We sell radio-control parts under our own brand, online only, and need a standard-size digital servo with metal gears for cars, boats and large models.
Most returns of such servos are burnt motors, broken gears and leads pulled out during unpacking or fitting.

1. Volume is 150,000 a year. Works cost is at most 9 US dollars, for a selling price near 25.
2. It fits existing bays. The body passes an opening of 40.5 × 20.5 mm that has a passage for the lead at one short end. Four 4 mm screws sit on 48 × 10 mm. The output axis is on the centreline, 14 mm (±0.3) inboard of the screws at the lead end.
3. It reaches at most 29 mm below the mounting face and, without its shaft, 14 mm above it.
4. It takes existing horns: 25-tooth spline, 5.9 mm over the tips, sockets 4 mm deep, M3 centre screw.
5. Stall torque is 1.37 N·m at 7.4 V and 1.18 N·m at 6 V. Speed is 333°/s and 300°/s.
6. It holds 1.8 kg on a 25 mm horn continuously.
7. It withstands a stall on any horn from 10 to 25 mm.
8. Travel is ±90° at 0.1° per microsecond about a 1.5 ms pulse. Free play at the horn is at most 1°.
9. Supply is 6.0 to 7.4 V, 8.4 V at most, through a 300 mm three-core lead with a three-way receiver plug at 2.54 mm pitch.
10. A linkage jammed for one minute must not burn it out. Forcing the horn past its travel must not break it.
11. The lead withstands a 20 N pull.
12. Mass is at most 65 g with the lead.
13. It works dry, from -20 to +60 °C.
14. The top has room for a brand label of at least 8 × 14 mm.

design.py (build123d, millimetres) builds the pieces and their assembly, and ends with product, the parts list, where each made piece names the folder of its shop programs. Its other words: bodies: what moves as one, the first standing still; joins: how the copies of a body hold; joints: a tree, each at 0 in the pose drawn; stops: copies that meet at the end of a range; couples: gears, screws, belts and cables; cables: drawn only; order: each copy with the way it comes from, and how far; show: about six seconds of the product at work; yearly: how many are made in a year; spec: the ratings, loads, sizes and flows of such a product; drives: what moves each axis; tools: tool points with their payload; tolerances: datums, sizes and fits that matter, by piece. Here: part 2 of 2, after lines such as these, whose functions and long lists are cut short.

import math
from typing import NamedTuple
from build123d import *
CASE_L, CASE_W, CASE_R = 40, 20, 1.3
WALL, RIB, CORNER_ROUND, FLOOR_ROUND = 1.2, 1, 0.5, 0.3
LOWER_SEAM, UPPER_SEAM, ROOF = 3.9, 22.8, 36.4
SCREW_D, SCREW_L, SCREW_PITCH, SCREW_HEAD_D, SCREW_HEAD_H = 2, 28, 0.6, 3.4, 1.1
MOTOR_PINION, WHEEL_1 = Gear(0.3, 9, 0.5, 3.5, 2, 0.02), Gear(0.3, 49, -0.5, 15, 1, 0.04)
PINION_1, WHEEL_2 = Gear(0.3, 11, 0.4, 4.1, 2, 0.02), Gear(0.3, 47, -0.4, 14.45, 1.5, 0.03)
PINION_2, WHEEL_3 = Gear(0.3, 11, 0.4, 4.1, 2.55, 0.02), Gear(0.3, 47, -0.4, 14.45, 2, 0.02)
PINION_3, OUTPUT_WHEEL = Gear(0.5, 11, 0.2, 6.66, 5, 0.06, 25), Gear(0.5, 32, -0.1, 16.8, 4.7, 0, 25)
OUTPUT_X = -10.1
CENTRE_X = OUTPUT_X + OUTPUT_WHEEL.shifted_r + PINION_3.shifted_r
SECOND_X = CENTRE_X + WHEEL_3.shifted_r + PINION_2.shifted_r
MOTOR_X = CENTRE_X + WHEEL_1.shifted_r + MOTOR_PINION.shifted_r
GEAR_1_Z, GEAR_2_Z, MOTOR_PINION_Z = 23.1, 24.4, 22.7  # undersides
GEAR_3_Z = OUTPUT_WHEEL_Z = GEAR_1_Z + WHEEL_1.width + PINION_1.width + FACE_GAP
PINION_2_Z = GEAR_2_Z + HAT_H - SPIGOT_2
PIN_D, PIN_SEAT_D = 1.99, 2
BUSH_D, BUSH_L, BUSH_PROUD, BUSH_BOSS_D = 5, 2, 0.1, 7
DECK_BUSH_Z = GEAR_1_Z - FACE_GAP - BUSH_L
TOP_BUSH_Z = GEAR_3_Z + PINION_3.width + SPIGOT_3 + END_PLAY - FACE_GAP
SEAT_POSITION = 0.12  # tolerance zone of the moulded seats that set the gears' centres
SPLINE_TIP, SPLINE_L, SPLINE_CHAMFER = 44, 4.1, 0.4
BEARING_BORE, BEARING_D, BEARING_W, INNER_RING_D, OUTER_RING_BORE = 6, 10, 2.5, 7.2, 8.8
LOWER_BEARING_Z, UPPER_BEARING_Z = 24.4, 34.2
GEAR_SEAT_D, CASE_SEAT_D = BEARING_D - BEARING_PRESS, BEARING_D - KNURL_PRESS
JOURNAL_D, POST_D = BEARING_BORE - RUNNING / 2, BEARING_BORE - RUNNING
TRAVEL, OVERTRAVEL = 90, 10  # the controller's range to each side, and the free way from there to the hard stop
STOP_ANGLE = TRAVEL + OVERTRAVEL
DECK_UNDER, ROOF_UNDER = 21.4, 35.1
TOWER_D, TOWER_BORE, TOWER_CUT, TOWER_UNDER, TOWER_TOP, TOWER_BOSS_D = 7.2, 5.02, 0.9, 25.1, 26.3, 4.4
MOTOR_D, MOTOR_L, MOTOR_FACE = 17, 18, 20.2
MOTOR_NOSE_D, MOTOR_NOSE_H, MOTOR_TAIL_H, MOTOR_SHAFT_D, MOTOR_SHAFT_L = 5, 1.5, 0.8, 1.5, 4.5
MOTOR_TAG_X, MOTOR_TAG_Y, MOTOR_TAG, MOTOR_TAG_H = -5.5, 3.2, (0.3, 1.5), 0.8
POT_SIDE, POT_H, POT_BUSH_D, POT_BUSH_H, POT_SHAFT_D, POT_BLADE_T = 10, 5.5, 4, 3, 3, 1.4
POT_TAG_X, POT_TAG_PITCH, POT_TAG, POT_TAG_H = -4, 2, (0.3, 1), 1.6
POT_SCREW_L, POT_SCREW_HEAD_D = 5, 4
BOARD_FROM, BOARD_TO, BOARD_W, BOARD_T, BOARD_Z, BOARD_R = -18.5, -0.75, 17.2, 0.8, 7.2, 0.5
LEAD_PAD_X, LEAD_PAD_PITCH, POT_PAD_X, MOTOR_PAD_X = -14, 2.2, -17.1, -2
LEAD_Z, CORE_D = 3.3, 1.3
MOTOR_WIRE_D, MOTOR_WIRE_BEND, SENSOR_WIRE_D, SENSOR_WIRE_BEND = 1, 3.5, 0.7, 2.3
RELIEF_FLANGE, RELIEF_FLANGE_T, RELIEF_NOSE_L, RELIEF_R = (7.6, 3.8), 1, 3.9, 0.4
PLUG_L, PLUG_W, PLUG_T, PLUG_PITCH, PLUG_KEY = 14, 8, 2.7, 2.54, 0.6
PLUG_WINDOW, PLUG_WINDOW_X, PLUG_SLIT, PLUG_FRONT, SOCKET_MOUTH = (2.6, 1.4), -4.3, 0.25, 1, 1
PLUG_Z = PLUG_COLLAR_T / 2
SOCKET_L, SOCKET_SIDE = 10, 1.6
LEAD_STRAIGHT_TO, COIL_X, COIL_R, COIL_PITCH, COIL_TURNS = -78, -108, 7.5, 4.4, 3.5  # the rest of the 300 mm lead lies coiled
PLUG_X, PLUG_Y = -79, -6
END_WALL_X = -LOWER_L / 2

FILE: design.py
def lead_core(k):
    """One core of the ribbon, k = -1, 0 or 1 across it: from its pad through the strain relief and the coil to its socket."""
    y, floor_z, back = k * CORE_D, CORE_D / 2, [-1, 0, 0]
    way = [([LEAD_PAD_X, k * LEAD_PAD_PITCH, BOARD_Z], [0, 0, -1]),
           ([END_WALL_X + WALL + RELIEF_FLANGE_T, y, LEAD_Z], back),
           ([END_WALL_X - RELIEF_FLANGE_T - RELIEF_NOSE_L, y, LEAD_Z], back),
           ([LEAD_STRAIGHT_TO, y, floor_z], back)]
    for quarter in range(int(4 * COIL_TURNS) + 1):
        a = quarter * math.pi / 2
        sideways = -COIL_PITCH / (2 * math.pi * COIL_R) if 0 < quarter < 4 * COIL_TURNS else 0
        way.append(([COIL_X - COIL_R * math.sin(a), y + PLUG_Y + COIL_PITCH * (COIL_TURNS - quarter / 4), floor_z + COIL_R * (1 - math.cos(a))], [-math.cos(a), sideways, math.sin(a)]))
    way.append(([PLUG_X - PLUG_L, PLUG_Y + k * PLUG_PITCH, PLUG_Z], [1, 0, 0]))
    way.append(([PLUG_X - PLUG_FRONT - SOCKET_L, PLUG_Y + k * PLUG_PITCH, PLUG_Z], [1, 0, 0]))
    return [["case", point, direction] for point, direction in way]


def motor_wire(side):
    y, z = side * MOTOR_TAG_Y, MOTOR_FACE - MOTOR_L - MOTOR_TAG_H / 2
    return [["case", [MOTOR_X + MOTOR_TAG_X, y, z], [-1, 0, 0]], ["case", [MOTOR_PAD_X + MOTOR_WIRE_BEND, y, z], [-1, 0, 0]],
            ["case", [MOTOR_PAD_X, y, z + MOTOR_WIRE_BEND], [0, 0, 1]], ["case", [MOTOR_PAD_X, y, BOARD_Z], [0, 0, 1]]]


def sensor_wire(k):
    """With a loop of slack, so that the board can be soldered outside the case."""
    y, z, r = k * POT_TAG_PITCH, DECK_UNDER - POT_H - POT_TAG_H / 2, SENSOR_WIRE_BEND
    return [["case", [OUTPUT_X + POT_TAG_X, y, z], [1, 0, 0]], ["case", [OUTPUT_X, y, z], [1, 0, 0]], ["case", [OUTPUT_X + r, y, z - r], [0, 0, -1]],
            ["case", [OUTPUT_X, y, z - 2 * r], [-1, 0, 0]], ["case", [POT_PAD_X + r, y, z - 2 * r], [-1, 0, 0]], ["case", [POT_PAD_X, y, BOARD_Z + BOARD_T], [0, 0, -1]]]


def hinge(name, x, z, **more):
    return {"name": name, "type": "hinge", "on": "case", "moves": name, "at": [x, 0, z], "axis": [0, 0, 1], **more}


def gear_seats(*seats):
    """Tolerances of a case part's seats (x, z, diameter). The upper seam and the first two seats are its datums."""
    points = [[x, d / 2, z] for x, z, d in seats]
    return {"datums": [[0, (CASE_W - WALL) / 2, UPPER_SEAM], *points[:2]], "features": [{"at": at, "position": SEAT_POSITION} for at in points]}


def forming_thread(length):
    return [{"male": True, "d": SCREW_D, "pitch": -SCREW_PITCH, "from": [0, 0, 0], "to": [0, 0, -length]}]


ABOVE, BELOW = [0, 0, 1], [0, 0, -1]
MOTOR = "brushed DC motor 17 x 18, 7.4 V, 20000 rpm, 9.4 mN m and 3.5 A at stall"
POTENTIOMETER = "rotary potentiometer 5 kOhm, 220 degrees, five-contact wiper, with fixing ear"
BEARING = "ball bearing MR106 6 x 10 x 2.5"
LEAD = "servo lead 300 mm, 3 x 22 AWG, with JR connector for supply and signal, 3 A"

product = {
    "name": "Standard-size digital servo with metal gears",
    "yearly": 150000,
    "pieces": {
        "Top case": {"folder": "top_case", "material": "PA6-GF30", "finish": "#2b2b2d plastic"},
        "Middle case": {"folder": "middle_case", "material": "PA6-GF30", "finish": "#2b2b2d plastic"},
        "Bottom cover": {"folder": "bottom_cover", "material": "PA6-GF30", "finish": "#2b2b2d plastic"},
        "Label": {"folder": "label", "material": "PET", "finish": "#2b2b2d plastic"},
        "Strain relief": {"folder": "strain_relief", "material": "TPE", "finish": "black rubber"},
        "Output gear": {"folder": "output_gear", "material": "brass C360", "finish": "brass"},
        "Third wheel": {"folder": "third_wheel", "material": "case-hardening steel 16MnCr5", "finish": "steel"},
        "Third pinion": {"folder": "third_pinion", "material": "case-hardening steel 16MnCr5", "finish": "steel"},
        "Second wheel": {"folder": "second_wheel", "material": "brass C360", "finish": "brass"},
        "Second pinion": {"folder": "second_pinion", "material": "case-hardening steel 16MnCr5", "finish": "steel"},
        "First wheel": {"folder": "first_wheel", "material": "brass C360", "finish": "brass"},
        "First pinion": {"folder": "first_pinion", "material": "case-hardening steel 16MnCr5", "finish": "steel"},
        "Motor pinion": {"folder": "motor_pinion", "material": "brass C360", "finish": "brass"},
        "Centre pin": {"folder": "centre_pin", "material": "bearing steel 100Cr6", "finish": "steel"},
        "Second pin": {"folder": "second_pin", "material": "bearing steel 100Cr6", "finish": "steel"},
        "Pin bush": {"folder": "pin_bush", "material": "brass C360", "finish": "brass"},
        "Coupling": {"folder": "coupling", "material": "PA6", "finish": "white plastic"},
        "Control board": {"folder": "control_board", "material": "FR4", "finish": "green plastic"},
        "Motor": {"bought": MOTOR, "material": "steel", "finish": "zinc steel", "grams": 12.5},
        "Motor rotor": {"bought": MOTOR, "material": "steel", "finish": "copper", "grams": 4.5},
        "Potentiometer": {"bought": POTENTIOMETER, "material": "PBT-GF30", "finish": "black plastic", "grams": 1.5},
        "Potentiometer shaft": {"bought": POTENTIOMETER, "material": "PBT-GF30", "finish": "black plastic", "grams": 0.2},
        "Bearing inner ring": {"bought": BEARING, "material": "bearing steel 100Cr6", "finish": "steel", "grams": 0.2},
        "Bearing outer ring": {"bought": BEARING, "material": "bearing steel 100Cr6", "finish": "steel", "grams": 0.4},
        "Stop pin": {"bought": "ISO2338 2.5x6"},
        "Case screw": {"bought": "thread-forming screw for plastics 2 x 28, small pan head, cross recess", "material": "steel", "finish": "zinc steel", "grams": 0.65, "threads": forming_thread(SCREW_L)},
        "Sensor screw": {"bought": "thread-forming screw for plastics 2 x 5, pan head, cross recess", "material": "steel", "finish": "zinc steel", "grams": 0.2, "threads": forming_thread(POT_SCREW_L)},
        "Plug": {"bought": LEAD, "material": "PA6", "finish": "black plastic", "grams": 0.25},
        "Plug socket": {"bought": LEAD, "material": "phosphor bronze", "finish": "brass", "grams": 0.06},
    },
    "bodies": {
        "case": ["Middle case-1"],
        "output": ["Output gear-1", "Stop pin-1", "Coupling-1", "Potentiometer shaft-1", "Bearing outer ring-1", "Bearing inner ring-2", "Bearing inner ring-3"],
        "gear 3": ["Third pinion-1", "Third wheel-1"],
        "gear 2": ["Second pinion-1", "Second wheel-1"],
        "gear 1": ["First pinion-1", "First wheel-1"],
        "rotor": ["Motor rotor-1", "Motor pinion-1"],
    },
    "joins": [
        ["Label-1", "Top case-1", "glue"],
        ["Motor-1", "Middle case-1", "glue"],
        ["Pin bush-1", "Middle case-1", "press"], ["Pin bush-2", "Top case-1", "press"], ["Pin bush-3", "Top case-1", "press"],
        ["Bearing outer ring-1", "Output gear-1", "press"], ["Bearing outer ring-2", "Top case-1", "press"], ["Bearing outer ring-3", "Top case-1", "press"],
        ["Stop pin-1", "Output gear-1", "press"], ["Coupling-1", "Output gear-1", "press"],
        ["Third pinion-1", "Third wheel-1", "press"], ["Second pinion-1", "Second wheel-1", "press"], ["First pinion-1", "First wheel-1", "press"],
        ["Motor pinion-1", "Motor rotor-1", "press"],
    ],
    "joints": [
        hinge("output", OUTPUT_X, UPPER_BEARING_Z, range=[-TRAVEL, TRAVEL]),
        hinge("gear 3", CENTRE_X, GEAR_3_Z),
        hinge("gear 2", SECOND_X, PINION_2_Z),
        hinge("gear 1", CENTRE_X, GEAR_1_Z),
        hinge("rotor", MOTOR_X, MOTOR_FACE),
    ],
    "stops": [{"joint": "output", "at": angle, "between": ["Stop pin-1", "Top case-1"]} for angle in (-STOP_ANGLE, STOP_ANGLE)],
    "couples": [
        {"follows": "gear 3", "drive": "output", "ratio": -OUTPUT_WHEEL.teeth / PINION_3.teeth, "between": ["Third pinion-1", "Output gear-1"]},
        {"follows": "gear 2", "drive": "gear 3", "ratio": -WHEEL_3.teeth / PINION_2.teeth, "between": ["Second pinion-1", "Third wheel-1"]},
        {"follows": "gear 1", "drive": "gear 2", "ratio": -WHEEL_2.teeth / PINION_1.teeth, "between": ["First pinion-1", "Second wheel-1"]},
        {"follows": "rotor", "drive": "gear 1", "ratio": -WHEEL_1.teeth / MOTOR_PINION.teeth, "between": ["Motor pinion-1", "First wheel-1"]},
    ],
    # The ratings at 7.4 V, with a third of the stall torque sustained. At 6 V the servo is rated at 1.18 N m and 300 degrees a second
    "drives": [{"joint": "output", "by": ["Motor-1", "Motor rotor-1"], "rated": 0.45, "peak": 1.37, "speed": 333, "brake": False}],
    "tools": [{"on": "Output gear-1", "at": [OUTPUT_X, 0, SPLINE_TIP], "payload_kg": 1.8}],
    # Supply rail: 6.0 to 7.4 V (8.4 V at most) from the receiver on the red and brown cores, 0.4 A running, 3.0 A at most at stall.
    # Logic rail: 3.3 V, 10 mA, from the regulator U2, for the controller U1 and the potentiometer.
    # Motor: H-bridge Q1 to Q4 (12 A) behind the gate driver U3, on two wires from the pads M1. It drives either way or brakes, with its
    # dead time in the gate circuits. The shunt R1 gives U1 the current. Potentiometer: U1's converter, on three wires from the pads RV1.
    # Command: pulses on the orange core to U1, 0.1 degree a microsecond about 1.5 ms, taken as 600 or 2400 us if they lie beyond.
    # U1 brakes in the dead band and before it reverses, chops at 3.0 A, and after 3 s of stall holds the current to 0.9 A.
    # Its program is loaded at TP1 and is not written here
    # There is no holding brake or stop button: the receiver's supply is cut to stop it.
    "cables": [
        *[{"d": CORE_D, "finish": f"{colour} plastic", "through": lead_core(k)} for k, colour in ((-1, "#f08a1c"), (0, "#d0201c"), (1, "#5c2f26"))],
        *[{"d": MOTOR_WIRE_D, "finish": f"{colour} plastic", "through": motor_wire(side)} for side, colour in ((-1, "black"), (1, "red"))],
        *[{"d": SENSOR_WIRE_D, "finish": f"{colour} plastic", "through": sensor_wire(k)} for k, colour in ((-1, "red"), (0, "white"), (1, "black"))],
    ],
    "order": [
        # The gear side is built upright and shut. Teeth and pins are greased as they go in, and the grease is no piece
        {"put": ["Middle case-1"]},
        {"put": ["Pin bush-1"], "from": ABOVE, "travel": 10},
        {"group": "gear 1", "steps": [{"put": ["First wheel-1"]}, {"put": ["First pinion-1"], "from": ABOVE, "travel": 5}]},
        {"put": ["@gear 1"], "from": [0, -1, 0], "travel": 20},
        {"put": ["Centre pin-1", "Second pin-1"], "from": ABOVE, "travel": 15},
        {"group": "gear 2", "steps": [{"put": ["Second wheel-1"]}, {"put": ["Second pinion-1"], "from": ABOVE, "travel": 5}]},
        {"put": ["@gear 2"], "from": ABOVE, "travel": 15},
        {"group": "output", "steps": [
            {"put": ["Output gear-1"]},
            {"put": ["Stop pin-1"], "from": ABOVE, "travel": 15},
            {"put": ["Coupling-1"], "from": BELOW, "travel": 10},
            {"put": ["Bearing inner ring-1", "Bearing outer ring-1"], "from": BELOW, "travel": 5}]},
        {"put": ["@output"], "from": ABOVE, "travel": 15},
        {"group": "gear 3", "steps": [{"put": ["Third wheel-1"]}, {"put": ["Third pinion-1"], "from": BELOW, "travel": 5}]},
        {"put": ["@gear 3"], "from": ABOVE, "travel": 20},
        {"group": "top", "steps": [
            {"put": ["Top case-1"]},
            {"put": ["Pin bush-2", "Pin bush-3"], "from": BELOW, "travel": 15},
            {"put": ["Bearing inner ring-3", "Bearing outer ring-3"], "from": BELOW, "travel": 20},
            {"put": ["Bearing inner ring-2", "Bearing outer ring-2"], "from": BELOW, "travel": 15}]},
        {"put": ["@top"], "from": ABOVE, "travel": 25},
        # One gripper holds both case parts and turns them over, once; the rest goes in downward, with output and sensor at mid travel
        {"put": ["Potentiometer-1", "Potentiometer shaft-1"], "from": BELOW, "travel": 30},
        {"put": ["Sensor screw-1"], "from": BELOW, "travel": 20},
        {"group": "motor", "steps": [{"put": ["Motor-1", "Motor rotor-1"]}, {"put": ["Motor pinion-1"], "from": ABOVE, "travel": 5}]},
        {"put": ["@motor"], "from": BELOW, "travel": 25},
        {"put": ["Control board-1"], "from": BELOW, "travel": 10},
        # The relief is threaded on the lead, and all wires are soldered, before the board goes in; the plug comes with them
        {"put": ["Strain relief-1"], "from": BELOW, "travel": 5},
        {"put": ["Plug-1", "Plug socket-1", "Plug socket-2", "Plug socket-3"], "from": ABOVE, "travel": 10},
        {"put": ["Bottom cover-1"], "from": BELOW, "travel": 10},
        {"put": [f"Case screw-{k}" for k in (1, 2, 3, 4)], "from": BELOW, "travel": 30},
        {"put": ["Label-1"], "from": ABOVE, "travel": 8},
    ],
    "show": [
        {"move": {"output": 50}, "seconds": 1}, {"move": {"output": -50}, "seconds": 1.2},
        {"move": {"output": TRAVEL}, "seconds": 1.4}, {"move": {"output": -TRAVEL}, "seconds": 1.6}, {"move": {"output": 0}, "seconds": 1},
    ],
    "tolerances": {
        "Middle case": gear_seats((CENTRE_X, DECK_BUSH_Z + BUSH_L / 2, BUSH_D), (OUTPUT_X, LOWER_BEARING_Z + BEARING_W / 2, POST_D),
                                  (SECOND_X, TOWER_TOP + PIN_SEAT_D / 2, PIN_SEAT_D), (MOTOR_X, MOTOR_FACE + MOTOR_NOSE_H / 2, TOWER_BORE)),
        "Top case": gear_seats((CENTRE_X, TOP_BUSH_Z + BUSH_L / 2, BUSH_D), (OUTPUT_X, UPPER_BEARING_Z + BEARING_W / 2, CASE_SEAT_D),
                               (SECOND_X, TOP_BUSH_Z + BUSH_L / 2, BUSH_D)),
    },
    "spec": {
        "grams": 59, "volts": 7.4, "mates": [["Output gear-1", "M3"]],
        "loads": [{"joint": "output", "newton_metres": 1.37},
                  {"on": "Output gear-1", "newtons": 137, "way": [0, 1, 0], "at": [OUTPUT_X, 0, SPLINE_TIP]}],  # stall, on a 10 mm horn
    },
}
